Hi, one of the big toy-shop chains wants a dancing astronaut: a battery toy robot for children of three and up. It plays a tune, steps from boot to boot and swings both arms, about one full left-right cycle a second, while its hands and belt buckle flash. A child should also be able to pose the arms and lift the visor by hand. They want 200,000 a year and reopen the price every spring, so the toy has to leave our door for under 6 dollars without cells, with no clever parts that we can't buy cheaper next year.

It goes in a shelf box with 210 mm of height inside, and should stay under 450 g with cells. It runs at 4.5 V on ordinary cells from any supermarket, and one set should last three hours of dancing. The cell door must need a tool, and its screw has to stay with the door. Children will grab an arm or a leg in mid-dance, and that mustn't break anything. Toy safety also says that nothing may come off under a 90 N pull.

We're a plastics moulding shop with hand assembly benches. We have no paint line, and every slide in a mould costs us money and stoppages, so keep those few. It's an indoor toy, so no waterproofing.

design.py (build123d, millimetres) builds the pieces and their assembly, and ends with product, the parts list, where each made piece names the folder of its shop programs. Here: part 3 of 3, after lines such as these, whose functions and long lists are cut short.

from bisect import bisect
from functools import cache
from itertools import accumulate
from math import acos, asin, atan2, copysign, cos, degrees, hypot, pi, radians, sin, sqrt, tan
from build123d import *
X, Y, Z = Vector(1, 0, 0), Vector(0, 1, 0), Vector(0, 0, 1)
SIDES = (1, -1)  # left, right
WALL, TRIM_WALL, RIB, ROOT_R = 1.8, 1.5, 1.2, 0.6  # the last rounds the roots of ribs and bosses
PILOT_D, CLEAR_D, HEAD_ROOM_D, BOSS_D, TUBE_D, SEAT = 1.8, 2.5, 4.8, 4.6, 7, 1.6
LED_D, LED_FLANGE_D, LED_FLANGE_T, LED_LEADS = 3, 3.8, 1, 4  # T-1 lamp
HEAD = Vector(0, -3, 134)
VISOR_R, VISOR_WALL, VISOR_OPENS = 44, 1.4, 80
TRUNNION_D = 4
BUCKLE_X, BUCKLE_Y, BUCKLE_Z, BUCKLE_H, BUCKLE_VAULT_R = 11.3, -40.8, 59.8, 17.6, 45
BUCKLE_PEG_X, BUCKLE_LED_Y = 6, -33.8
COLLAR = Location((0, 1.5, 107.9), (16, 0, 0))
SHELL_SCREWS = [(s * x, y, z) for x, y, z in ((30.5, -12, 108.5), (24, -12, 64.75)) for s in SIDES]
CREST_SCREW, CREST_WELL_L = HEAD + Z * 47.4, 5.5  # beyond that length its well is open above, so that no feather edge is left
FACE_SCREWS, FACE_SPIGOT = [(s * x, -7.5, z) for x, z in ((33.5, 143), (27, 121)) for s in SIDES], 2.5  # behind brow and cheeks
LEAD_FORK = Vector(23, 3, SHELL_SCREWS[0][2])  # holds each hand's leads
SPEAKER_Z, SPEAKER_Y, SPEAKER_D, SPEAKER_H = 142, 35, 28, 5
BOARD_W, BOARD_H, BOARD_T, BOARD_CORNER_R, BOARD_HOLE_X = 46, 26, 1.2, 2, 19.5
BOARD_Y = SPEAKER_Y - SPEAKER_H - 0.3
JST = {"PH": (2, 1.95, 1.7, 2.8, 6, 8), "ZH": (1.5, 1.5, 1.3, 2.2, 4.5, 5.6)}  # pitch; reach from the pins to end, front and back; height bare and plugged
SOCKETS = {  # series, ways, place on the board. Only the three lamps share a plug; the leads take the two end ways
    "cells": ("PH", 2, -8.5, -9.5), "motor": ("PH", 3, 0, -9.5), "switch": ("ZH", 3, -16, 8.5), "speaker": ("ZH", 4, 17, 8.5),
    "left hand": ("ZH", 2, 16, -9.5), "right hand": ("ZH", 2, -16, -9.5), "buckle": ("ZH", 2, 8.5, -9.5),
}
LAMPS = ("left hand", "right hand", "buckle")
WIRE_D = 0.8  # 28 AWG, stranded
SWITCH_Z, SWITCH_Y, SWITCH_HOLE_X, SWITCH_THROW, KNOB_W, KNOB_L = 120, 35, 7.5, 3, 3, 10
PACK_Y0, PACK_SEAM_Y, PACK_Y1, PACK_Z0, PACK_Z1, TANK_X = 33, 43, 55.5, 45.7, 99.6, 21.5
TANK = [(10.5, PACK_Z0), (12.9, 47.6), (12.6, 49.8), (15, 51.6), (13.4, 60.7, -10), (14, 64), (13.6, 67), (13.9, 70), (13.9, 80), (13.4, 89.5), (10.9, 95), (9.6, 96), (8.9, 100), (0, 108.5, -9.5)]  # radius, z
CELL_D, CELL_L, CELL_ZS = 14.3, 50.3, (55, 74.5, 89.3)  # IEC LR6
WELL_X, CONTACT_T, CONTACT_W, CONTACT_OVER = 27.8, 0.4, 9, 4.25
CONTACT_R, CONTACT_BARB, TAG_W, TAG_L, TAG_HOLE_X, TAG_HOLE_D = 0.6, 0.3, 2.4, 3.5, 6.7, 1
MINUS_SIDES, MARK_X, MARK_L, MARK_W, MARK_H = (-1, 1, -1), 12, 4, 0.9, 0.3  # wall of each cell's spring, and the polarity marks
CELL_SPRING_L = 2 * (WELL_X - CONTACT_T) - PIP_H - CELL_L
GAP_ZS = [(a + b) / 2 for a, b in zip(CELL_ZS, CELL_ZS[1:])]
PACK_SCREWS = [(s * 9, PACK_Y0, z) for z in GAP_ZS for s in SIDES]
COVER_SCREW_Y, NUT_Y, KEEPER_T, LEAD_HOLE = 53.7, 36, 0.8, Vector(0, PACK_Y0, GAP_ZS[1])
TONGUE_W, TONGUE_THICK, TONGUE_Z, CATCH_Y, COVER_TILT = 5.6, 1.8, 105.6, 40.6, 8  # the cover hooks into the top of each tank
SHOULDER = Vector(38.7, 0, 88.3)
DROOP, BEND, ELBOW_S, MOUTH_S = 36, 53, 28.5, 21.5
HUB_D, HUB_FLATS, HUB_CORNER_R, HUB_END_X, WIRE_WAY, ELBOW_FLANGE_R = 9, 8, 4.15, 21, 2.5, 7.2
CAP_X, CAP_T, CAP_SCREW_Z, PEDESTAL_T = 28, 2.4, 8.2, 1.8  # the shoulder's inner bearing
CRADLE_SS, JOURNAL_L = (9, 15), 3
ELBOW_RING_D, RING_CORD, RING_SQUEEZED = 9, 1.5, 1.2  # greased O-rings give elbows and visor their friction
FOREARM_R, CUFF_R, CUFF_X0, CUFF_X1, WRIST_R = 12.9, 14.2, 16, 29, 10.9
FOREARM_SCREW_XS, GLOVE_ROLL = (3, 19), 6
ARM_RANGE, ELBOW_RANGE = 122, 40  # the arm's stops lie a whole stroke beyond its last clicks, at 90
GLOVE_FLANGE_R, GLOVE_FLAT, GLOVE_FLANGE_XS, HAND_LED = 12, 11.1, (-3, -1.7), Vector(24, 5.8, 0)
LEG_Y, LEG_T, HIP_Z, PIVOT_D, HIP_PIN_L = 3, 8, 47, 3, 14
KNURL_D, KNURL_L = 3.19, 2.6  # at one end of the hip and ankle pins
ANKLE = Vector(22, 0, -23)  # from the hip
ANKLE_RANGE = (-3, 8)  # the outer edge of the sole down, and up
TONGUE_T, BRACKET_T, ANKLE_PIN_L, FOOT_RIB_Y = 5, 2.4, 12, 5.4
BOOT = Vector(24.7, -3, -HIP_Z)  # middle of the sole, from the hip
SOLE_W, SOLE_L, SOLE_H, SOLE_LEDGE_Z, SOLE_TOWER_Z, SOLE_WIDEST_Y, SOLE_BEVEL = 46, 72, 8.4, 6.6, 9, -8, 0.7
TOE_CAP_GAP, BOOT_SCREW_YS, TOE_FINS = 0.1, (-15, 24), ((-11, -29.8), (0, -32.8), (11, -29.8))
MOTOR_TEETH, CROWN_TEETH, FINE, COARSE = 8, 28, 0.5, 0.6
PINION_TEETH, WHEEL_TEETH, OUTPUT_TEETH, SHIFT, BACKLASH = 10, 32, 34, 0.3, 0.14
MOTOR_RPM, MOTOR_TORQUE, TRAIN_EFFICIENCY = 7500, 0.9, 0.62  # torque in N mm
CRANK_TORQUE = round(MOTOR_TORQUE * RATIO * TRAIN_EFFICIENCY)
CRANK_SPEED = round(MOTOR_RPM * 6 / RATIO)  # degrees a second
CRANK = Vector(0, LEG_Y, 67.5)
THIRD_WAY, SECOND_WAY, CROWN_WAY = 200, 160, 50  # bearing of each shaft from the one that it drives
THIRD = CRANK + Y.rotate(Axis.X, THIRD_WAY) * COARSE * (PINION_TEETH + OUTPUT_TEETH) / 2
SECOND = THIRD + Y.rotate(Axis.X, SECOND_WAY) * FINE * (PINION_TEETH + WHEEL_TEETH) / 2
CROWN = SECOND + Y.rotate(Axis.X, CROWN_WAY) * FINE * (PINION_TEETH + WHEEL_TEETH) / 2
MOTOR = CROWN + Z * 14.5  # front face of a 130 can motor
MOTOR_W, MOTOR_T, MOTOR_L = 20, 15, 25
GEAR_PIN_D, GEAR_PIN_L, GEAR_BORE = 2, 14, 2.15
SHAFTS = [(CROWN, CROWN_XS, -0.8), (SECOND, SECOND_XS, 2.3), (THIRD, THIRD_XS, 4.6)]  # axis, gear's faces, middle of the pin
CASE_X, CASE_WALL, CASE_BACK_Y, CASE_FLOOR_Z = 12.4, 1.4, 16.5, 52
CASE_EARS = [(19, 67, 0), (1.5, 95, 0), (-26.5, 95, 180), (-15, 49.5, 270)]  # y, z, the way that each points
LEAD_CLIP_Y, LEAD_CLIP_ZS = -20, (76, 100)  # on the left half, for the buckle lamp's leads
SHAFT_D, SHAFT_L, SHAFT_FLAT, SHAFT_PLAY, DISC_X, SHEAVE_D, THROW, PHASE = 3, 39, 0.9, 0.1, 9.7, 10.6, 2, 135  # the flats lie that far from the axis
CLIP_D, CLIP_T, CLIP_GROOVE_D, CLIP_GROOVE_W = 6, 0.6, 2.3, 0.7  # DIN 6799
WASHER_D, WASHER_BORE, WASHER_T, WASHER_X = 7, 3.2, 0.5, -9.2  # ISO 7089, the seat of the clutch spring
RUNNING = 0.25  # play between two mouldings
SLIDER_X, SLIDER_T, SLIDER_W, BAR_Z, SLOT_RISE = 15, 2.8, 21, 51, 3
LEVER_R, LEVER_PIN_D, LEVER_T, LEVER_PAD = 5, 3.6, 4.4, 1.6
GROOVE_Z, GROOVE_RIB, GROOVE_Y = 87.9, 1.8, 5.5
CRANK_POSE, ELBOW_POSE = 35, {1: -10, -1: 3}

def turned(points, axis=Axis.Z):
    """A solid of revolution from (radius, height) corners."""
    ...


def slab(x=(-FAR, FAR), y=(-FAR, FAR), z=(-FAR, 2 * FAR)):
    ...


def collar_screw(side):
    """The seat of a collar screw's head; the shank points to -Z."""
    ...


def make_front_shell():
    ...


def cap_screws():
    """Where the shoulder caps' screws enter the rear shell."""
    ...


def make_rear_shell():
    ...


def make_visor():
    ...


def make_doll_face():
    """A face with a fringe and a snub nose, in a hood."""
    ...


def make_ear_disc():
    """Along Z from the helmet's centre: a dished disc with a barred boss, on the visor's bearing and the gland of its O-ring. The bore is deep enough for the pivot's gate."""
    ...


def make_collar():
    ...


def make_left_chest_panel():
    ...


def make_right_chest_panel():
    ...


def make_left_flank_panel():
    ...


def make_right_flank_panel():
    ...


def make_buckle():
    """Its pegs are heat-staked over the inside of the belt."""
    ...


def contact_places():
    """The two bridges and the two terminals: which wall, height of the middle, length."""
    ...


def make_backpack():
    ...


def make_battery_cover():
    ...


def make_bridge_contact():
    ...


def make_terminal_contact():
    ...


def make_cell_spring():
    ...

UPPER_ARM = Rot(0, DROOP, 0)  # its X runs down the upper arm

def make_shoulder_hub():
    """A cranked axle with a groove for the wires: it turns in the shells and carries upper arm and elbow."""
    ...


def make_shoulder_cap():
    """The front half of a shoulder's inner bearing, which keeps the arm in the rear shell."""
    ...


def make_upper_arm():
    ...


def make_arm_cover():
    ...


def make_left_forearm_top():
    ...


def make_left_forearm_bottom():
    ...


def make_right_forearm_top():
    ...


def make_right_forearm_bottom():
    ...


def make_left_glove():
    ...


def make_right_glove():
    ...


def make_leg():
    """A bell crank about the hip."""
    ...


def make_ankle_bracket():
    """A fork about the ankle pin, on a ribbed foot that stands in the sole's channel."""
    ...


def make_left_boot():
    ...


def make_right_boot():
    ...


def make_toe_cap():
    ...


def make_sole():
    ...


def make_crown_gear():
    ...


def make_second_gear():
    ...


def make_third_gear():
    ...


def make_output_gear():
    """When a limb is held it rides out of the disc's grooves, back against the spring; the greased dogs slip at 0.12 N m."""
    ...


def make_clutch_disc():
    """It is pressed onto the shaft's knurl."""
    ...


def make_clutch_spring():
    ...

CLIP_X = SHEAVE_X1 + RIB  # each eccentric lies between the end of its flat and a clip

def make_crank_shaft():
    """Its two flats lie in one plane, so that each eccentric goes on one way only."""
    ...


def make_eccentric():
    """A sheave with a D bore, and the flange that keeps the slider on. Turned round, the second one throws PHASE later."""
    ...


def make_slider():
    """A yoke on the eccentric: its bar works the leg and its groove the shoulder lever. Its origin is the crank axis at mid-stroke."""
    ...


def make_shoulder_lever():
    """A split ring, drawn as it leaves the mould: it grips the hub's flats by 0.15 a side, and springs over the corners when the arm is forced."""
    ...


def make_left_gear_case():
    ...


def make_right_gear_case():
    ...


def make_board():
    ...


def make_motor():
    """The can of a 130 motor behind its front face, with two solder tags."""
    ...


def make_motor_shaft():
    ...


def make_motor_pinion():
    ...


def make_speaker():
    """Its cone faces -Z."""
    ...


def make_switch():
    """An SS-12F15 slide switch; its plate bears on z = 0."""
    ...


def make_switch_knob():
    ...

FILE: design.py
def end_pin(lead):
    """How far the end pins of a lead's socket lie from its middle."""
    series, ways, _, _ = SOCKETS[lead]
    return (ways - 1) * JST[series][0] / 2


def header(lead):
    """A JST top-entry header, standing on the board."""
    _, end, front, back, height, _ = JST[SOCKETS[lead][0]]
    half = end_pin(lead) + end
    with BuildPart() as socket:
        add(slab((-half, half), (-front, back), (0, height)))
        add([slab((0.5 - half, half - 0.5), (0.5 - front, back - 0.5), (1.5, height)), slab((-0.5, 0.5), (-2, 0), (2, height))], mode=Mode.SUBTRACT)
    return socket.part


def housing(lead):
    """A JST crimp housing with its key; it is held by friction in the header."""
    _, end, front, back, height, plugged = JST[SOCKETS[lead][0]]
    half, rim = end_pin(lead) + end, height + 0.1
    with BuildPart() as plug:
        add([slab((0.48 - half, half - 0.48), (0.5 - front, back - 0.5), (1.5, rim)), slab((-0.45, 0.45), (-front, 0), (2.4, rim)), slab((0.05 - half, half - 0.05), (-front, back), (rim, plugged))])
    return plug.part


def make_socket():
    return header("cells")


def make_plug():
    return housing("cells")


def make_motor_socket():
    return header("motor")


def make_motor_plug():
    return housing("motor")


def make_switch_socket():
    return header("switch")


def make_switch_plug():
    return housing("switch")


def make_speaker_socket():
    return header("speaker")


def make_speaker_plug():
    return housing("speaker")


def make_lamp_socket():
    return header("buckle")


def make_lamp_plug():
    return housing("buckle")


def make_lamp():
    with BuildPart() as lamp:
        add(turned([(0, 0), (LED_FLANGE_D / 2, 0), (LED_FLANGE_D / 2, LED_FLANGE_T), (LED_D / 2, LED_FLANGE_T), (LED_D / 2, 3.66), (0, 5.16, -1.5)]))
        add(slab((-1.5, 1.5), (-0.25, 0.25), (-LED_LEADS, 0)))
    return lamp.part


def make_cell():
    with BuildPart() as cell:
        with BuildSketch(Plane.XZ):
            r = CELL_D / 2
            Polygon((0, 0), (r - 0.4, 0), (r, 0.5), (r, CELL_L - 1.7), (r - 0.4, CELL_L - 1.2), (2.55, CELL_L - 1.2), (2.55, CELL_L), (0, CELL_L), align=None)
        revolve(axis=Axis.Z)
    return cell.part


def screw(d, length, head_d, head_h, point):
    """A pan head with a cross recess; the shank points to -Z."""
    with BuildPart() as part:
        add(turned([(0, -length), (d / 2 * (0.2 if point > 0.5 else 0.76), -length), (d / 2, point - length), (d / 2, 0), (head_d / 2, 0), (head_d / 2, head_h * 0.55), (head_d / 3, head_h), (0, head_h)]))
        with BuildSketch(Plane.XY.offset(head_h)):
            Rectangle(d, d / 4)
            Rectangle(d / 4, d)
        extrude(amount=-head_h / 2, mode=Mode.SUBTRACT)
    return part.part


def make_screw():
    return screw(2.3, 8, 4.4, 1.9, 1.84)


def make_cap_screw():
    return screw(2.3, 10, 4.4, 1.9, 1.84)


def make_crest_screw():
    return screw(2, 8, 3.8, 1.66, 1.6)


def make_switch_screw():
    return screw(2, 5, 3.8, 1.66, 1.6)


def make_cover_screw():
    return screw(2, 20, 4, 1.6, 0.24)


def make_cover_nut():
    with BuildPart() as nut:
        with BuildSketch():
            RegularPolygon(2, 6, major_radius=False)
            Circle(1, mode=Mode.SUBTRACT)
        extrude(amount=1.6)
    return nut.part


def make_screw_keeper():
    """A nylon retaining washer, which the cover's screw is turned through."""
    with BuildPart() as keeper:
        with BuildSketch():
            Circle(2)
            Circle(1, mode=Mode.SUBTRACT)
        extrude(amount=KEEPER_T)
    return keeper.part


def make_shaft_clip():
    """An E-clip, open toward +X."""
    with BuildPart() as clip:
        with BuildSketch():
            Circle(CLIP_D / 2)
            Circle(CLIP_GROOVE_D / 2, mode=Mode.SUBTRACT)
            Rectangle(CLIP_D, 1.95, align=(Align.MIN, Align.CENTER), mode=Mode.SUBTRACT)
        extrude(amount=CLIP_T)
    return clip.part


def make_spring_washer():
    with BuildPart() as washer:
        with BuildSketch():
            Circle(WASHER_D / 2)
            Circle(WASHER_BORE / 2, mode=Mode.SUBTRACT)
        extrude(amount=WASHER_T)
    return washer.part


def dowel(d, length):
    with BuildPart() as part:
        Cylinder(d / 2, length, align=(Align.CENTER, Align.CENTER, Align.MIN))
        chamfer(part.edges().filter_by(GeomType.CIRCLE), d / 10)
    return part.part


def make_gear_pin():
    return dowel(GEAR_PIN_D, GEAR_PIN_L)


def knurled_pin(d, length):
    """The knurl, at z = 0, goes in last."""
    with BuildPart() as part:
        add([dowel(d, length), turned([(0, 0.3), (KNURL_D / 2, 0.3), (KNURL_D / 2, KNURL_L - 0.4), (d / 2 - 0.05, KNURL_L), (0, KNURL_L)])])
    return part.part


def make_hip_pin():
    return knurled_pin(PIVOT_D, HIP_PIN_L)


def make_ankle_pin():
    return knurled_pin(PIVOT_D, ANKLE_PIN_L)


def o_ring(d):
    with BuildPart() as ring:
        Torus((d + RING_CORD) / 2, RING_CORD / 2)
    return ring.part


def make_visor_washer():
    return o_ring(TRUNNION_D)


def make_elbow_ring():
    return o_ring(ELBOW_RING_D)



NAMES = {1: "left", -1: "right"}
THROWS = {1: CRANK_POSE, -1: CRANK_POSE + PHASE}
LIFTS = {s: THROW * sin(radians(THROWS[s])) for s in SIDES}  # of each slider


def hip_angle(lift):
    """How far a leg swings outward with its slider lifted so far."""
    rise = BAR_Z + lift - HIP_Z
    return degrees(atan2(rise, SLIDER_X) - asin(SLOT_RISE / hypot(SLIDER_X, rise)))


def shoulder_angle(lift):
    return degrees(asin((GROOVE_Z + lift - SHOULDER.Z) / LEVER_R))


def ankles(hips):
    """Both ankles with the right sole flat on the floor. Where the legs spread further than the ankles give, the left boot rolls onto its inner edge."""
    right = max(-(hips[1] + hips[-1]) / 2, ANKLE_RANGE[0])
    leg = hips[1] + hips[-1] + right  # the left one, to the upright
    drop = lambda angle: -ANKLE.Z * cos(radians(angle)) - ANKLE.X * sin(radians(angle))
    height, edge = ANKLE.Z - BOOT.Z, SOLE_W / 2 - SOLE_BEVEL - BOOT.X + ANKLE.X
    roll = degrees(asin((height + drop(-right) - drop(leg)) / hypot(height, edge)) - atan2(height, edge))
    return {1: roll - leg, -1: right}


def mating(angle, way, ratio, teeth):
    """The turn of a pinion that lies that way from a wheel at this angle."""
    return way + 180 - (angle - way) * ratio + 180 / teeth


HIPS, RAISED = {s: hip_angle(LIFTS[s]) for s in SIDES}, {s: shoulder_angle(LIFTS[s]) for s in SIDES}
ANKLES = ankles(HIPS)
BODY_LEAN = HIPS[-1] + ANKLES[-1]
CRANK_TURN = CRANK_POSE - (180 - PHASE) / 2
THIRD_TURN = mating(CRANK_TURN, THIRD_WAY, OUTPUT_TEETH / PINION_TEETH, PINION_TEETH)
SECOND_TURN = mating(THIRD_TURN, SECOND_WAY, WHEEL_TEETH / PINION_TEETH, PINION_TEETH)
CROWN_TURN = mating(SECOND_TURN, CROWN_WAY, WHEEL_TEETH / PINION_TEETH, PINION_TEETH)
MOTOR_TURN = 90 + (CROWN_TURN - 90) * CROWN_TEETH / MOTOR_TEETH + 180 / MOTOR_TEETH

ABOUT = {s: Rot(0, 0, 90 - 90 * s) for s in SIDES}  # turns a piece round for the right side
_hip = {s: Pos(0, LEG_Y, HIP_Z) * Rot(0, -s * HIPS[s], 0) for s in SIDES}
_ankle = {s: _hip[s] * Pos(s * ANKLE.X, 0, ANKLE.Z) * Rot(0, -s * ANKLES[s], 0) for s in SIDES}
_boot = {s: _ankle[s] * Pos(s * (BOOT.X - ANKLE.X), BOOT.Y, BOOT.Z - ANKLE.Z) for s in SIDES}
BODY = Pos(0, 0, -(Rot(0, -BODY_LEAN, 0) * _boot[-1]).position.Z) * Rot(0, -BODY_LEAN, 0)
HIP_AT, ANKLE_AT, BOOT_AT = ({s: BODY * places[s] for s in SIDES} for places in (_hip, _ankle, _boot))
CRANK_AT = BODY * Pos(CRANK) * Rot(CRANK_TURN, 0, 0)
MOTOR_AT = BODY * Pos(MOTOR) * Rot(0, 180, 0)
SLIDER_AT = {s: BODY * Pos(s * SLIDER_X, CRANK.Y, CRANK.Z + LIFTS[s]) * ABOUT[s] for s in SIDES}
LEVER_AT = {s: BODY * Pos(s * HUB_END_X, 0, SHOULDER.Z) * Rot(-RAISED[s], 0, 0) * Rot(0, 90 - 90 * s, 0) for s in SIDES}
HUB_AT = {s: BODY * Pos(s * SHOULDER.X, 0, SHOULDER.Z) * Rot(-RAISED[s], 0, 0) * ABOUT[s] for s in SIDES}
ARM_AT = {s: HUB_AT[s] * UPPER_ARM for s in SIDES}
FOREARM_AT = {s: ARM_AT[s] * Rot(s * ELBOW_POSE[s], 0, 0) * Pos(ELBOW_S, 0, 0) * Rot(0, 0, -s * BEND) for s in SIDES}
GLOVE_AT = {s: FOREARM_AT[s] * Pos(CUFF_X1, 0, 0) * Rot(s * GLOVE_ROLL, 0, 0) for s in SIDES}
EAR_AT = {s: BODY * Pos(HEAD) * ABOUT[s] * Rot(0, 90, 0) for s in SIDES}
FORWARD, BACKWARD, LEFTWARD, RIGHTWARD, DOWNWARD = Rot(90, 0, 0), Rot(-90, 0, 0), Rot(0, 90, 0), Rot(0, -90, 0), Rot(180, 0, 0)  # where a piece's Z points

BOARD_AT = BODY * Pos(0, BOARD_Y, SPEAKER_Z) * FORWARD
SOCKET_AT = {lead: BOARD_AT * Pos(x, y, BOARD_T) for lead, (_, _, x, y) in SOCKETS.items()}
SWITCH_AT = BODY * Pos(0, SWITCH_Y, SWITCH_Z) * FORWARD
HAND_LAMP_AT = {s: FOREARM_AT[s] * Pos(HAND_LED.X - LED_FLANGE_T, s * HAND_LED.Y, 0) * LEFTWARD * Rot(0, 0, 90) for s in SIDES}
BUCKLE_LAMP_AT = BODY * Pos(0, BUCKLE_LED_Y + LED_FLANGE_T, BUCKLE_Z) * FORWARD
INWARD = {1: RIGHTWARD, -1: LEFTWARD}
CONTACT_AT = [BODY * Pos(side * WELL_X, PACK_SEAM_Y, z) * Location(Plane((0, 0, 0), x_dir=Y, z_dir=X * -side)) for side, z, _ in contact_places()]
MINUS_AT = [BODY * Pos(side * (WELL_X - CONTACT_T), PACK_SEAM_Y, z) * INWARD[side] for side, z in zip(MINUS_SIDES, CELL_ZS)]  # each cell's spring


def point(place, *at):
    return [round(v, 3) for v in (place * Pos(*at or (0, 0, 0))).position]


def way(place, direction):
    return [round(v, 5) for v in (place * Pos(direction)).position - place.position]


def copies(name, first, last):
    return [f"{name}-{k}" for k in range(first, last + 1)]


def put_in(steps):
    """Every copy that those steps of the order put in."""
    return [name for step in steps for name in (put_in(step["steps"]) if "steps" in step else step["put"]) if name[0] != "@"]


def beat(turn):
    """The joints with the crank turned so far and both boots on the floor."""
    now = ankles({s: hip_angle(THROW * sin(radians(THROWS[s] + turn))) for s in SIDES})
    return {"crank": turn, **{f"{NAMES[s]} ankle": round(now[s] - ANKLES[s], 2) for s in SIDES}}


def dance(start, end, step):
    return [{"move": beat(turn + step), "seconds": round(abs(step) / CRANK_SPEED, 3), "steady": True} for turn in range(start, end, step)]


def arms(click, swivel):
    """Both arms as a child sets them."""
    return {f"{side} {joint}": angle for side in NAMES.values() for joint, angle in (("arm click", click), ("elbow", swivel))}


def wire(colour, *runs):
    """A lead along runs of (body, place, points); a point is x, y, z and, where it matters, its direction."""
    spots = [(body, (place * Pos(*p[:3])).position, Vector(way(place, p[3])) if p[3:] else None) for body, place, points in runs for p in points]
    through = []
    for k, (body, at, heading) in enumerate(spots):
        heading = heading or (at - spots[k - 1][1]).normalized() + (spots[k + 1][1] - at).normalized()
        through.append([body, [round(v, 2) for v in at], [round(v, 3) for v in heading.normalized()]])
    return {"d": WIRE_D, "finish": f"{colour} plastic", "through": through}


def from_plug(socket, pole, *points):
    """A run in the torso from one pole of a plug; pole 1 is plus."""
    series, _, x, z = SOCKETS[socket]
    return "torso", BODY, [(x + pole * end_pin(socket), BOARD_Y - BOARD_T - JST[series][-1], SPEAKER_Z + z, -Y), *points]


if __name__ == "__main__":
    tapping_screw, lamp, gear_pin = make_screw(), make_lamp(), make_gear_pin()
    hub, cap, upper_arm, arm_cover, lever, eccentric, slider = make_shoulder_hub(), make_shoulder_cap(), make_upper_arm(), make_arm_cover(), make_shoulder_lever(), make_eccentric(), make_slider()
    leg, bracket, sole, toe_cap, ear_disc, cell, cell_spring = make_leg(), make_ankle_bracket(), make_sole(), make_toe_cap(), make_ear_disc(), make_cell(), make_cell_spring()
    assembly = Compound(children=[
        BODY * make_rear_shell(),  # Rear shell-1
        BODY * make_front_shell(),  # Front shell-1
        BODY * make_visor(),  # Visor-1
        BODY * make_doll_face(),  # Doll face-1
        *[EAR_AT[s] * ear_disc for s in SIDES],  # Ear disc
        *[EAR_AT[s] * Pos(0, 0, VISOR_R + RUNNING + 1.1) * make_visor_washer() for s in SIDES],  # Visor washer
        BODY * COLLAR * make_collar(),  # Collar-1
        BODY * make_left_chest_panel(),  # Left chest panel-1
        BODY * make_right_chest_panel(),  # Right chest panel-1
        BODY * make_left_flank_panel(),  # Left flank panel-1
        BODY * make_right_flank_panel(),  # Right flank panel-1
        BODY * make_buckle(),  # Buckle-1
        BODY * make_backpack(),  # Backpack-1
        BODY * make_battery_cover(),  # Battery cover-1
        *[at * make_bridge_contact() for at in CONTACT_AT[:2]],  # Bridge contact
        *[at * make_terminal_contact() for at in CONTACT_AT[2:]],  # Terminal contact
        *[at * cell_spring for at in MINUS_AT],  # Cell spring
        *[at * Pos(0, 0, CELL_SPRING_L) * cell for at in MINUS_AT],  # Cell
        BODY * Pos(0, COVER_SCREW_Y, GAP_ZS[0]) * BACKWARD * make_cover_screw(),  # Cover screw-1
        BODY * Pos(0, PACK_SEAM_Y + 0.15, GAP_ZS[0]) * BACKWARD * make_screw_keeper(),  # Screw keeper-1
        BODY * Pos(0, NUT_Y, GAP_ZS[0]) * FORWARD * make_cover_nut(),  # Cover nut-1
        BODY * Pos(0, SPEAKER_Y, SPEAKER_Z) * FORWARD * make_speaker(),  # Speaker-1
        BOARD_AT * make_board(),  # Board-1
        SOCKET_AT["cells"] * make_socket(),  # Socket-1
        SOCKET_AT["cells"] * make_plug(),  # Plug-1
        SOCKET_AT["motor"] * make_motor_socket(),  # Motor socket-1
        SOCKET_AT["motor"] * make_motor_plug(),  # Motor plug-1
        SOCKET_AT["switch"] * make_switch_socket(),  # Switch socket-1
        SOCKET_AT["switch"] * make_switch_plug(),  # Switch plug-1
        SOCKET_AT["speaker"] * make_speaker_socket(),  # Speaker socket-1
        SOCKET_AT["speaker"] * make_speaker_plug(),  # Speaker plug-1
        *[SOCKET_AT[lead] * make_lamp_socket() for lead in LAMPS],  # Lamp socket
        *[SOCKET_AT[lead] * make_lamp_plug() for lead in LAMPS],  # Lamp plug
        SWITCH_AT * make_switch(),  # Switch-1
        SWITCH_AT * Pos(SWITCH_THROW / 2, 0, 0) * make_switch_knob(),  # Switch knob-1
        *[at * lamp for at in (*HAND_LAMP_AT.values(), BUCKLE_LAMP_AT)],  # LED
        BODY * make_left_gear_case(),  # Left gear case-1
        BODY * make_right_gear_case(),  # Right gear case-1
        MOTOR_AT * make_motor(),  # Motor-1
        MOTOR_AT * make_motor_shaft(),  # Motor shaft-1
        BODY * Pos(MOTOR - Z * 4.5) * Rot(0, 0, MOTOR_TURN) * LEFTWARD * make_motor_pinion(),  # Motor pinion-1
        BODY * Pos(CROWN) * Rot(CROWN_TURN, 0, 0) * make_crown_gear(),  # Crown gear-1
        BODY * Pos(SECOND) * Rot(SECOND_TURN, 0, 0) * make_second_gear(),  # Second gear-1
        BODY * Pos(THIRD) * Rot(THIRD_TURN, 0, 0) * make_third_gear(),  # Third gear-1
        *[BODY * Pos(at + X * (middle - GEAR_PIN_L / 2)) * LEFTWARD * gear_pin for at, _, middle in SHAFTS],  # Gear pin
        CRANK_AT * make_crank_shaft(),  # Crank shaft-1
        CRANK_AT * make_output_gear(),  # Output gear-1
        CRANK_AT * make_clutch_disc(),  # Clutch disc-1
        CRANK_AT * Pos(WASHER_X + WASHER_T, 0, 0) * LEFTWARD * make_clutch_spring(),  # Clutch spring-1
        CRANK_AT * Pos(WASHER_X, 0, 0) * LEFTWARD * make_spring_washer(),  # Spring washer-1
        *[CRANK_AT * ABOUT[s] * eccentric for s in SIDES],  # Eccentric
        *[CRANK_AT * ABOUT[s] * Pos(x, 0, 0) * LEFTWARD * Rot(0, 0, 180) * make_shaft_clip() for s, x in ((1, CLIP_X), (-1, CLIP_X), (-1, -WASHER_X))],  # Shaft clip
        *[SLIDER_AT[s] * slider for s in SIDES],  # Slider
        *[LEVER_AT[s] * lever for s in SIDES],  # Shoulder lever
        *[HUB_AT[s] * hub for s in SIDES],  # Shoulder hub
        *[BODY * Pos(s * CAP_X, 0, SHOULDER.Z) * cap for s in SIDES],  # Shoulder cap
        *[ARM_AT[s] * Pos(MOUTH_S + JOURNAL_L / 2, 0, 0) * LEFTWARD * make_elbow_ring() for s in SIDES],  # Elbow ring
        *[ARM_AT[s] * upper_arm for s in SIDES],  # Upper arm
        *[ARM_AT[s] * arm_cover for s in SIDES],  # Arm cover
        FOREARM_AT[1] * make_left_forearm_top(),  # Left forearm top-1
        FOREARM_AT[1] * make_left_forearm_bottom(),  # Left forearm bottom-1
        FOREARM_AT[-1] * make_right_forearm_top(),  # Right forearm top-1
        FOREARM_AT[-1] * make_right_forearm_bottom(),  # Right forearm bottom-1
        GLOVE_AT[1] * make_left_glove(),  # Left glove-1
        GLOVE_AT[-1] * make_right_glove(),  # Right glove-1
        BODY * Pos(0, LEG_Y + HIP_PIN_L / 2, HIP_Z) * FORWARD * make_hip_pin(),  # Hip pin-1
        *[HIP_AT[s] * ABOUT[s] * leg for s in SIDES],  # Leg
        *[ANKLE_AT[s] * ABOUT[s] * bracket for s in SIDES],  # Ankle bracket
        *[ANKLE_AT[s] * Pos(0, -ANKLE_PIN_L / 2, 0) * BACKWARD * make_ankle_pin() for s in SIDES],  # Ankle pin
        BOOT_AT[1] * make_left_boot(),  # Left boot-1
        BOOT_AT[-1] * make_right_boot(),  # Right boot-1
        *[BOOT_AT[s] * toe_cap for s in SIDES],  # Toe cap
        *[BOOT_AT[s] * sole for s in SIDES],  # Sole
        *[BODY * Pos(Vector(at) + Y * SEAT) * BACKWARD * tapping_screw for at in SHELL_SCREWS + FACE_SCREWS],  # Shell screw
        BODY * Pos(CREST_SCREW + Y * SEAT) * BACKWARD * make_crest_screw(),  # Crest screw-1
        *[BODY * collar_screw(s) * tapping_screw for s in SIDES],  # Collar screw
        *[BODY * Pos(at - Y * CAP_T) * FORWARD * make_cap_screw() for at in cap_screws()],  # Cap screw
        *[BODY * Pos(Vector(at) + Y * TRIM_WALL) * BACKWARD * tapping_screw for at in PACK_SCREWS],  # Backpack screw
        *[BODY * Pos(-SEAT, y, z) * RIGHTWARD * tapping_screw for y, z, _ in CASE_EARS],  # Case screw
        *[FOREARM_AT[s] * Pos(x, 0, -SEAT) * DOWNWARD * tapping_screw for s in SIDES for x in FOREARM_SCREW_XS],  # Forearm screw
        *[BOOT_AT[s] * Pos(0, y, SOLE_TOWER_Z - SEAT) * DOWNWARD * tapping_screw for s in SIDES for y in (*BOOT_SCREW_YS, -BOOT.Y)],  # Sole screw
        *[BOARD_AT * Pos(s * BOARD_HOLE_X, 0, BOARD_T) * tapping_screw for s in SIDES],  # Board screw
        *[SWITCH_AT * Pos(s * SWITCH_HOLE_X, 0, 0.5) * make_switch_screw() for s in SIDES],  # Switch screw
    ])

    WHITE, RED, BLACK, SMOKE, NATURAL = "#f4f1ec plastic", "#e32616 plastic", "#17171a plastic", "#1c1717 plastic", "#ece5d3 plastic"
    MOULDED = [
        ("ABS", WHITE, ["Front shell", "Rear shell", "Upper arm", "Left forearm top", "Left forearm bottom", "Right forearm top", "Right forearm bottom", "Left boot", "Right boot"]),
        ("ABS", RED, ["Ear disc", "Collar", "Left chest panel", "Right chest panel", "Backpack", "Battery cover"]),
        ("ABS", BLACK, ["Left flank panel", "Right flank panel", "Arm cover", "Toe cap", "Sole", "Ankle bracket", "Left gear case", "Right gear case", "Shoulder cap"]),
        ("ABS", "#f0c9a8 plastic", ["Doll face"]),
        ("PC", SMOKE, ["Visor", "Buckle"]),
        ("PVC", SMOKE, ["Left glove", "Right glove"]),
        ("acetal (POM)", NATURAL, ["Crown gear", "Second gear", "Third gear", "Output gear", "Clutch disc", "Eccentric", "Slider", "Shoulder lever", "Shoulder hub", "Leg"]),
    ]
    made = lambda name, material, finish: {"folder": name.lower().replace(" ", "_"), "material": material, "finish": finish}
    pieces = {name: made(name, material, finish) for material, finish, names in MOULDED for name in names}
    pieces["Shoulder lever"]["flexible"] = True
    pieces["Buckle"]["set"] = True
    pieces |= {name: made(name, "steel DC01", "nickel") for name in ("Bridge contact", "Terminal contact")}
    pieces |= {name: made(name, "spring steel", finish) for name, finish in (("Cell spring", "nickel"), ("Clutch spring", "steel"))}
    pieces |= {name: {"bought": "TAPPING 2.3x8"} for name in ("Shell screw", "Collar screw", "Backpack screw", "Case screw", "Forearm screw", "Sole screw", "Board screw")}
    connector = lambda name, grams: {"bought": name, "material": "PA6", "finish": "white plastic", "grams": grams}
    MOTOR_NAME, SWITCH_NAME = f"130 brushed DC motor 3-6 V, {MOTOR_RPM} rpm at 4.5 V, 0.3 A", "slide switch SS-12F15-G10, 50 V 0.5 A"
    pieces |= {
        "Crank shaft": made("Crank shaft", "free-cutting steel 11SMnPb30", "steel"),
        "Board": made("Board", "FR4", "green plastic"),
        "Motor": {"bought": MOTOR_NAME, "material": "steel", "finish": "zinc steel", "grams": 17},
        "Motor shaft": {"bought": MOTOR_NAME, "material": "steel", "finish": "steel", "grams": 0.85},
        "Motor pinion": {"bought": "motor pinion, 8 teeth, module 0.5, for a 2 mm shaft", "material": "acetal (POM)", "finish": NATURAL, "grams": 0.08},
        "Speaker": {"bought": "speaker 28 mm, 8 ohm 0.5 W", "material": "steel", "finish": "black plastic", "grams": 5},
        "Switch": {"bought": SWITCH_NAME, "material": "steel", "finish": "zinc steel", "grams": 0.8},
        "Switch knob": {"bought": SWITCH_NAME, "material": "PA6", "finish": "black plastic", "grams": 0.1},
        "Socket": connector("JST B2B-PH-K socket, 2 poles, 2 A", 0.15), "Plug": connector("JST PHR-2 plug, 2 poles, 2 A", 0.1),
        "Motor socket": connector("JST B3B-PH-K socket, 3 poles, 2 A", 0.2), "Motor plug": connector("JST PHR-3 plug, 3 poles, 2 A", 0.13),
        "Switch socket": connector("JST B3B-ZR socket, 3 poles, 1 A", 0.1), "Switch plug": connector("JST ZHR-3 plug, 3 poles, 1 A", 0.06),
        "Speaker socket": connector("JST B4B-ZR socket, 4 poles, 1 A", 0.12), "Speaker plug": connector("JST ZHR-4 plug, 4 poles, 1 A", 0.08),
        "Lamp socket": connector("JST B2B-ZR socket, 2 poles, 1 A", 0.07), "Lamp plug": connector("JST ZHR-2 plug, 2 poles, 1 A", 0.05),
        "LED": {"bought": "LED 3"},
        "Cell": {"bought": "CELL AA"},
        "Visor washer": {"bought": "ORING 4x1.5"},
        "Elbow ring": {"bought": "ORING 9x1.5"},
        "Gear pin": {"bought": "ISO2338 2x14"},
        "Hip pin": {"bought": "knurled pin 3 x 14, straight knurl at one end", "material": "steel", "finish": "nickel", "grams": 0.78},
        "Ankle pin": {"bought": "knurled pin 3 x 12, straight knurl at one end", "material": "steel", "finish": "nickel", "grams": 0.67},
        "Spring washer": {"bought": "ISO7089 M3"},
        "Cap screw": {"bought": "TAPPING 2.3x10"},
        "Crest screw": {"bought": "TAPPING 2x8"},
        "Switch screw": {"bought": "TAPPING 2x5"},
        "Cover screw": {"bought": "ISO7045 M2x20"},
        "Cover nut": {"bought": "ISO4032 M2"},
        "Screw keeper": {"bought": "retaining washer for M2, nylon, 4 x 0.8", "material": "PA6", "finish": "white plastic", "grams": 0.01,
                         "threads": [{"male": False, "d": 2, "pitch": 0.4, "from": [0, 0, 0], "to": [0, 0, KEEPER_T]}]},
        "Shaft clip": {"bought": "DIN6799 2.3"},
    }

    LEFT, BACK, UP = way(BODY, X), way(BODY, Y), way(BODY, Z)
    RIGHT, FRONT, DOWN = way(BODY, -X), way(BODY, -Y), way(BODY, -Z)
    hinge = lambda name, on, moves, at, axis, **more: {"name": name, "type": "hinge", "on": on, "moves": moves, "at": at, "axis": axis, **more}
    span = lambda low, high, now: [round(low - now, 2), round(high - now, 2)]
    put = lambda names, direction, travel=40: {"put": names, "from": direction, "travel": travel}

    CONTACTS = [*copies("Bridge contact", 1, 2), *copies("Terminal contact", 1, 2)]
    HEADERS = ["Socket-1", "Motor socket-1", "Switch socket-1", "Speaker socket-1", *copies("Lamp socket", 1, len(LAMPS))]
    PLUGS = ["Plug-1", "Motor plug-1", "Switch plug-1", "Speaker plug-1", *copies("Lamp plug", 1, len(LAMPS))]
    SPRUNG = ["Terminal contact-1", "Bridge contact-1", "Bridge contact-2"]  # springs and leads are soldered on before the contacts go into the tray
    bodies = {
        "right boot": [],
        "rotor": ["Motor shaft-1", "Motor pinion-1"],
        "crown": ["Crown gear-1"], "second": ["Second gear-1"], "third": ["Third gear-1"],
        "crank": ["Crank shaft-1", "Output gear-1", "Clutch disc-1", "Clutch spring-1", "Spring washer-1", *copies("Eccentric", 1, 2), *copies("Shaft clip", 1, 3)],
        "visor": ["Visor-1", *copies("Visor washer", 1, 2)], "knob": ["Switch knob-1"],
    }
    joints = [
        hinge("crank", "torso", "crank", point(CRANK_AT), LEFT),
        hinge("third gear", "torso", "third", point(BODY, THIRD), LEFT),
        hinge("second gear", "torso", "second", point(BODY, SECOND), LEFT),
        hinge("crown gear", "torso", "crown", point(BODY, CROWN), LEFT),
        hinge("motor", "torso", "rotor", point(MOTOR_AT), UP),
        hinge("visor", "torso", "visor", point(BODY, HEAD), RIGHT, range=[0, VISOR_OPENS], holds_by=["Visor washer-1", "Ear disc-1"]),
        {"name": "switch", "type": "slide", "on": "torso", "moves": "knob", "at": point(SWITCH_AT), "axis": LEFT, "range": [-SWITCH_THROW, 0], "holds_by": ["Switch-1", "Switch knob-1"]},
    ]
    joins = [  # glue is solvent cement on the trim, and hot melt on lamps and speaker
        ["Motor pinion-1", "Motor shaft-1", "press"], ["Clutch disc-1", "Crank shaft-1", "press"], ["Shaft clip-3", "Crank shaft-1", "snap"],
        ["Hip pin-1", "Left gear case-1", "press"], ["Doll face-1", "Rear shell-1", "press"], ["LED-3", "Right gear case-1", "glue"],
        ["Left chest panel-1", "Front shell-1", "glue"], ["Right chest panel-1", "Front shell-1", "glue"], ["Buckle-1", "Front shell-1", "stake"],
        ["Left flank panel-1", "Front shell-1", "glue"], ["Right flank panel-1", "Front shell-1", "glue"], ["Speaker-1", "Rear shell-1", "glue"],
        *[[name, "Backpack-1", "press"] for name in CONTACTS],  # barbed
        *[[f"Cell spring-{k}", name, "solder"] for k, name in enumerate(SPRUNG, 1)],
        *[[socket, "Board-1", "solder"] for socket in HEADERS], *[[plug, socket, "press"] for plug, socket in zip(PLUGS, HEADERS)],
    ]
    stops = [{"joint": "visor", "at": at, "between": ["Visor-1", "Front shell-1"]} for at in (0, VISOR_OPENS)]
    loops, arm_steps, leg_steps, boot_steps = [], [], [], []
    for k, s in enumerate(SIDES, 1):
        side, Side, out = NAMES[s], NAMES[s].title(), way(BODY, X * s)
        top, bottom, glove = f"{Side} forearm top-1", f"{Side} forearm bottom-1", f"{Side} glove-1"
        forearm_screws, sole_screws = copies("Forearm screw", 2 * k - 1, 2 * k), copies("Sole screw", 3 * k - 2, 3 * k)
        bodies |= {
            f"{side} slider": [f"Slider-{k}"], f"{side} leg": [f"Leg-{k}"], f"{side} lever": [f"Shoulder lever-{k}"],
            f"{side} boot": [f"{Side} boot-1", f"Sole-{k}", f"Toe cap-{k}", f"Ankle bracket-{k}", f"Ankle pin-{k}", *sole_screws],
            f"{side} upper arm": [f"Shoulder hub-{k}", f"Elbow ring-{k}", f"Upper arm-{k}", f"Arm cover-{k}"],
            f"{side} forearm": [top, bottom, glove, f"LED-{k}", *forearm_screws],
        }
        joints += [
            {"name": f"{side} slider", "type": "slide", "on": "torso", "moves": f"{side} slider", "at": point(SLIDER_AT[s]), "axis": UP, "range": span(-THROW, THROW, LIFTS[s])},
            hinge(f"{side} hip", *["torso", f"{side} leg"][::s], point(HIP_AT[s]), FRONT, range=span(hip_angle(-THROW), hip_angle(THROW), HIPS[s])),
            # The floor sets each sole until its ankle meets the inner stop, so the whole range is had only with the toy lifted
            hinge(f"{side} ankle", *[f"{side} leg", f"{side} boot"][::s], point(ANKLE_AT[s]), FRONT, range=span(*ANKLE_RANGE, ANKLES[s]), holds_by="load", lifted=True),
            hinge(f"{side} shoulder", "torso", f"{side} lever", point(LEVER_AT[s]), RIGHT, range=span(shoulder_angle(-THROW), shoulder_angle(THROW), RAISED[s])),
            hinge(f"{side} arm click", f"{side} lever", f"{side} upper arm", point(LEVER_AT[s]), RIGHT, range=span(-ARM_RANGE, ARM_RANGE, RAISED[s]), holds_by=[f"Shoulder lever-{k}", f"Shoulder hub-{k}"]),
            hinge(f"{side} elbow", f"{side} upper arm", f"{side} forearm", point(ARM_AT[s], MOUTH_S + JOURNAL_L / 2, 0, 0), way(ARM_AT[s], X * s), range=span(-ELBOW_RANGE, ELBOW_RANGE, ELBOW_POSE[s]), holds_by=[f"Elbow ring-{k}", bottom]),
        ]
        sheave = CRANK + (Y * THROW).rotate(Axis.X, THROWS[s]) + X * s * SLIDER_X
        loops += [
            {"type": "slot", "between": [f"{side} slider", "crank"], "at": point(BODY, sheave), "axis": LEFT, "along": BACK},
            {"type": "slot", "between": [f"{side} leg", f"{side} slider"], "at": point(SLIDER_AT[s], 0, 0, BAR_Z - CRANK.Z), "axis": BACK, "along": way(HIP_AT[s], X)},
            {"type": "slot", "between": [f"{side} slider", f"{side} lever"], "at": point(LEVER_AT[s], SLIDER_X + SLIDER_T - HUB_END_X, -LEVER_R, 0), "axis": LEFT, "along": BACK},
        ]
        joins += [[f"Shaft clip-{k}", "Crank shaft-1", "snap"], [f"Ankle pin-{k}", f"Ankle bracket-{k}", "press"], [f"Arm cover-{k}", f"Upper arm-{k}", "glue"], [f"LED-{k}", top, "glue"]]
        stops += [{"joint": f"{side} {joint}", "at": at, "between": between} for joint, reach, now, between in (
            ("elbow", (-ELBOW_RANGE, ELBOW_RANGE), ELBOW_POSE[s], [top, f"Shoulder hub-{k}"]), ("ankle", ANKLE_RANGE, ANKLES[s], [f"Leg-{k}", f"Ankle bracket-{k}"])) for at in span(*reach, now)]
        under = way(FOREARM_AT[s], -Z)
        arm_steps.append({"group": f"{side} arm", "steps": [
            {"put": [f"Shoulder hub-{k}"]}, {"put": [f"Elbow ring-{k}"], "in_place": "opened"},  # it is stretched over the flange
            put([f"Upper arm-{k}"], way(ARM_AT[s], Z), 25), put([f"Arm cover-{k}"], way(ARM_AT[s], -Z), 30), put([top], way(FOREARM_AT[s], Z), 30),
            put([f"LED-{k}", glove], under, 35), put([bottom], under, 35), put(forearm_screws, under, 25), put([f"Shoulder lever-{k}"], way(BODY, X * -s), 15)]})
        leg_steps.append({"group": f"{side} leg", "steps": [{"put": [f"Leg-{k}"]}, put([f"Ankle bracket-{k}"], way(ANKLE_AT[s], -Z), 15), put([f"Ankle pin-{k}"], FRONT, 15)]})
        below = way(BOOT_AT[s], -Z)
        boot_steps += [put([f"{Side} boot-1"], below, 45), put([f"Toe cap-{k}"], below, 20), put([f"Sole-{k}"], below, 25), put(sole_screws, below, 25)]

    order = [
        {"put": ["Rear shell-1"]},
        *[{"group": f"contact {k}", "steps": [{"put": [name]}, put([f"Cell spring-{k}"], way(MINUS_AT[k - 1], Z), 10)]} for k, name in enumerate(SPRUNG, 1)],
        {"group": "backpack", "steps": [{"put": ["Backpack-1"]}, put(["Cover nut-1"], FRONT, 10), *[put([name], BACK, 15) for name in ("@contact 1", "@contact 2", "@contact 3", "Terminal contact-2")]]},
        put(["@backpack"], BACK, 25), put(copies("Backpack screw", 1, 4), BACK, 25),
        put(["Speaker-1"], FRONT, 60), put(["Switch-1", "Switch knob-1"], FRONT, 70), put(copies("Switch screw", 1, 2), FRONT, 65),
        {"group": "board", "steps": [{"put": ["Board-1"]}, put(HEADERS, FRONT, 10)]},
        put(["@board"], FRONT, 55), put(copies("Board screw", 1, 2), FRONT, 60),
        {"group": "motor", "steps": [{"put": ["Motor-1", "Motor shaft-1"]}, put(["Motor pinion-1"], DOWN, 10)]},
        *leg_steps,
        {"group": "crank", "steps": [  # the third clip holds the spring down, so the gear case closes without load
            {"put": ["Crank shaft-1"]}, put(["Clutch disc-1"], LEFT, 20), put(["Output gear-1"], RIGHT, 35), put(["Clutch spring-1"], RIGHT, 25), put(["Spring washer-1"], RIGHT, 15), put(["Shaft clip-3"], way(CRANK_AT, -Z), 10)]},
        {"group": "gearbox", "steps": [
            {"put": ["Right gear case-1"]}, put(copies("Gear pin", 1, 3), LEFT, 25), put(["Crown gear-1"], LEFT, 25), put(["Second gear-1"], LEFT, 25), put(["Third gear-1"], LEFT, 25),
            put(["@motor"], LEFT, 25), put(["LED-3"], LEFT, 10), put(["@crank"], LEFT, 35), put(["Left gear case-1"], LEFT, 25), put(copies("Case screw", 1, 4), RIGHT, 35),
            *[step for k, out in ((1, LEFT), (2, RIGHT)) for step in (put([f"Slider-{k}"], out, 15), put([f"Eccentric-{k}"], out, 15), put([f"Shaft clip-{k}"], way(CRANK_AT, -Z), 10))],
            *[{"put": [f"@{NAMES[s]} leg"], "path": [way(HIP_AT[s], X * s * 3.6), way(HIP_AT[s], Z * -20)]} for s in SIDES], put(["Hip pin-1"], BACK, 30)]},
        put(["@gearbox"], FRONT, 60),
        *arm_steps,
        *[step for k, side in enumerate(NAMES.values(), 1) for step in (put([f"@{side} arm"], FRONT, 45), put([f"Shoulder cap-{k}"], FRONT, 20), put(copies("Cap screw", 2 * k - 1, 2 * k), FRONT, 20))],
        put(PLUGS, FRONT, 12),
        put(["Doll face-1"], FRONT, 30),
        {"group": "visor", "steps": [{"put": ["Visor-1"]}, put(["Visor washer-1"], LEFT, 10), put(["Visor washer-2"], RIGHT, 10), put(["Ear disc-1"], LEFT, 10), put(["Ear disc-2"], RIGHT, 10)]},
        put(["@visor"], FRONT, 60),
        {"group": "front", "steps": [{"put": ["Front shell-1"]}, put(["Collar-1"], way(BODY * COLLAR, -Y), 45), put(copies("Collar screw", 1, 2), way(BODY * COLLAR, Y), 45),
                                     put(["Left chest panel-1", "Right chest panel-1"], FRONT, 35), put(["Left flank panel-1"], LEFT, 25), put(["Right flank panel-1"], RIGHT, 25),
                                     put(["Buckle-1"], FRONT, 15)]},
        put(["@front"], FRONT, 70), put([*copies("Shell screw", 1, len(SHELL_SCREWS + FACE_SCREWS)), "Crest screw-1"], BACK, 70),
        *boot_steps,
        {"group": "cover", "steps": [{"put": ["Battery cover-1"]}, put(["Screw keeper-1"], FRONT, 15)]},
        put(copies("Cell", 1, 3), BACK, 25),
        # The tongues are hooked in, the cover is swung shut, and its screw is driven on through the keeper
        {"put": ["@cover"], "turn": {"at": point(BODY, 0, PACK_SEAM_Y, TANK[-1][1]), "axis": LEFT, "angle": COVER_TILT}, "path": [way(BODY, Vector(0, 0, -1.4)), way(BODY, Y * 25)]},
        put(["Cover screw-1"], BACK, 30),
    ]
    bodies["torso"] = [name for name in put_in(order) if not any(name in listed for listed in bodies.values())]

    # Supply: one rail of 4.5 V from three AA cells, 0.6 A at most while it dances and 1.5 A for the moment that the motor starts. It comes in at J1, and passes fuse F1 (0.75 A), reverse
    # guard Q4 and Q1 (AO3401A, 4 A), which cuts everything; the switch on J2 carries only the 0.5 mA that holds Q1 on. Sound chip U1 drives the motor through the H-bridge Q5 to Q8 and J3 (0.3 A,
    # 1.2 A stalled; AO3400A and AO3401A, 4 A), and after each bar of four steps lets it stop and runs it the other way, so that the toy dances to and fro. It drives the speaker through Q3 and J4,
    # and the lamps of buckle and hands through Q2 and J5 to J7 (15 mA each). Each has its own pair of leads and a JST plug that fits no other kind of socket: PH (2 A)
    # of 2 ways for the cells and 3 for the motor, ZH (1 A) of 2 ways for the lamps, 3 for the switch and 4 for the speaker. There is no sensor or brake.
    cables = []
    for p, colour in ((1, "red"), (-1, "black")):
        e, gap_z, tag_x = p * 0.55, LEAD_HOLE.Z, WELL_X - CONTACT_T - WIRE_D / 2  # e: each lead's offset from the middle of its pair
        tag_y, low_z, clip_x = PACK_SEAM_Y + TAG_HOLE_X, CELL_ZS[0] + CELL_ZS[2] - gap_z, CASE_X + WIRE_D
        to_terminal = {1: [(5, 38, gap_z), (12, 38.2, gap_z, X), (23.5, 38.2, gap_z, X), (tag_x, 42, gap_z, Y), (tag_x, 46, gap_z, Y), (tag_x, tag_y, gap_z + 3.7, Z), (tag_x, tag_y, CELL_ZS[2], Z)],
                       -1: [(-1.3, 35.2, 79.4, Vector(-0.3, 0, -1)), (-7, 35.15, 72), (-13.5, 35.3, 66), (-19.5, 36.4, 61.8), (-23.5, 37.8, 61.4), (-tag_x, 42, low_z, Y), (-tag_x, 46, low_z, Y),
                            (-tag_x, tag_y, low_z - 3.7, -Z), (-tag_x, tag_y, CELL_ZS[0], -Z)]}
        to_lamp = [*[(clip_x, LEAD_CLIP_Y + e, z, -Z) for z in LEAD_CLIP_ZS[::-1]], (clip_x + 0.3, -24, 66 - e), (clip_x, -29.6, 61.5 - e), (9, -31, BUCKLE_Z + 0.4 - e), (4, -31, BUCKLE_Z + 0.4 - e, -X), (1.25 * p, -31, BUCKLE_Z + 0.4 - e / 2, -X)]
        cables += [
            wire(colour, from_plug("cells", p, (e - 7, 15.5, 126), (e - 5, 19, 106), (e - 2, 23.5, 89), (e, 28, gap_z + 1.8), (e, 32, gap_z + 1.1, Vector(0, 1, -0.15)), *to_terminal[p])),
            wire(colour, from_plug("switch", p, (e - 14, 14, 146), (e - 11, 10, 132), (e - 3, 14, 121), (1.5 + 1.5 * p, SWITCH_Y - 8.5, SWITCH_Z, Y))),
            wire(colour, from_plug("speaker", p, (e + 14, 16.5, 155), (2 * p + 10, 22, 160.5), (3 * p + 3, 28.5, 159), (3 * p, 31.5, SPEAKER_Z + 10.5, -Z))),
            wire(colour, from_plug("motor", p, (p, 6, 130), (0, MOTOR.Y + p * 7.5, MOTOR.Z + MOTOR_L + 3.5, -Z))),
            wire(colour, from_plug("buckle", p, (e + 11, 9, 128), (e + 15, -8, 118), *to_lamp)),
        ]
        for s in SIDES:
            side, lead_y = NAMES[s], s * (HAND_LED.Y + p * 1.25)
            cables.append(wire(
                colour,
                from_plug(f"{side} hand", p, (s * (20 + e), 10, 125), (s * (LEAD_FORK.X + e), LEAD_FORK.Y, LEAD_FORK.Z, -Z), (s * (HUB_END_X - 2.7), 0.5 + e, 94, -Z)),
                (f"{side} upper arm", HUB_AT[s], [(HUB_END_X - SHOULDER.X + 0.8, 0, e, X), (-3, 0, e, X)]),
                (f"{side} upper arm", ARM_AT[s], [(3, 0, e, X), (MOUTH_S + JOURNAL_L + 1, 0, e, X)]),
                (f"{side} forearm", FOREARM_AT[s], [(0, s * 4.6, 1.5 + e), (8, s * 7.5, 1.2 + e), (HAND_LED.X - LED_FLANGE_T - LED_LEADS, lead_y, 0, X)]),
            ))

    product = {
        "name": "Dancing astronaut",
        "yearly": 200000,
        "pieces": pieces,
        "bodies": bodies,
        "joins": joins,
        "joints": joints,
        "stops": stops,
        "loops": loops,
        "couples": [
            {"follows": "third gear", "drive": "crank", "ratio": -OUTPUT_TEETH / PINION_TEETH, "between": ["Third gear-1", "Output gear-1"]},
            {"follows": "second gear", "drive": "third gear", "ratio": -WHEEL_TEETH / PINION_TEETH, "between": ["Second gear-1", "Third gear-1"]},
            {"follows": "crown gear", "drive": "second gear", "ratio": -WHEEL_TEETH / PINION_TEETH, "between": ["Crown gear-1", "Second gear-1"]},
            {"follows": "motor", "drive": "crown gear", "ratio": CROWN_TEETH / MOTOR_TEETH, "between": ["Motor pinion-1", "Crown gear-1"]},
        ],
        "bends": [[f"Shoulder lever-{k}", f"Shoulder hub-{k}"] for k in (1, 2)],
        # 0.9 mN m at 7500 rpm and 0.3 A, through 122:1 at 62%, turns the crank at 61 rpm; the clutch limits the peak
        "drives": [{"joint": "crank", "by": ["Motor-1", "Motor shaft-1"], "rated": CRANK_TORQUE / 1000, "peak": 0.12, "speed": CRANK_SPEED, "brake": False}],
        "cables": cables,
        "order": order,
        "show": [
            {"light": True, "seconds": 0.2},
            {"move": beat(0), "seconds": 0.3},
            *dance(0, 720, 30),
            {"move": {"visor": VISOR_OPENS, **arms(90, 15)}, "seconds": 1},
            *dance(720, 0, -30),
            {"move": {"visor": 0, **arms(0, 0)}, "seconds": 0.8},
        ],
        "spec": {
            "grams": 305,
            "size": [None, None, 185],
            "volts": 4.5,
            "work": [{"drive": "crank", "by": "motor", "out": "left slider", "travel": 2 * THROW, "newtons": 3, "rated": CRANK_TORQUE}],
            "loads": [{"on": "Left glove-1", "newtons": 90, "way": way(GLOVE_AT[1], X)}],  # the pull that no part of a toy may come off under
        },
    }
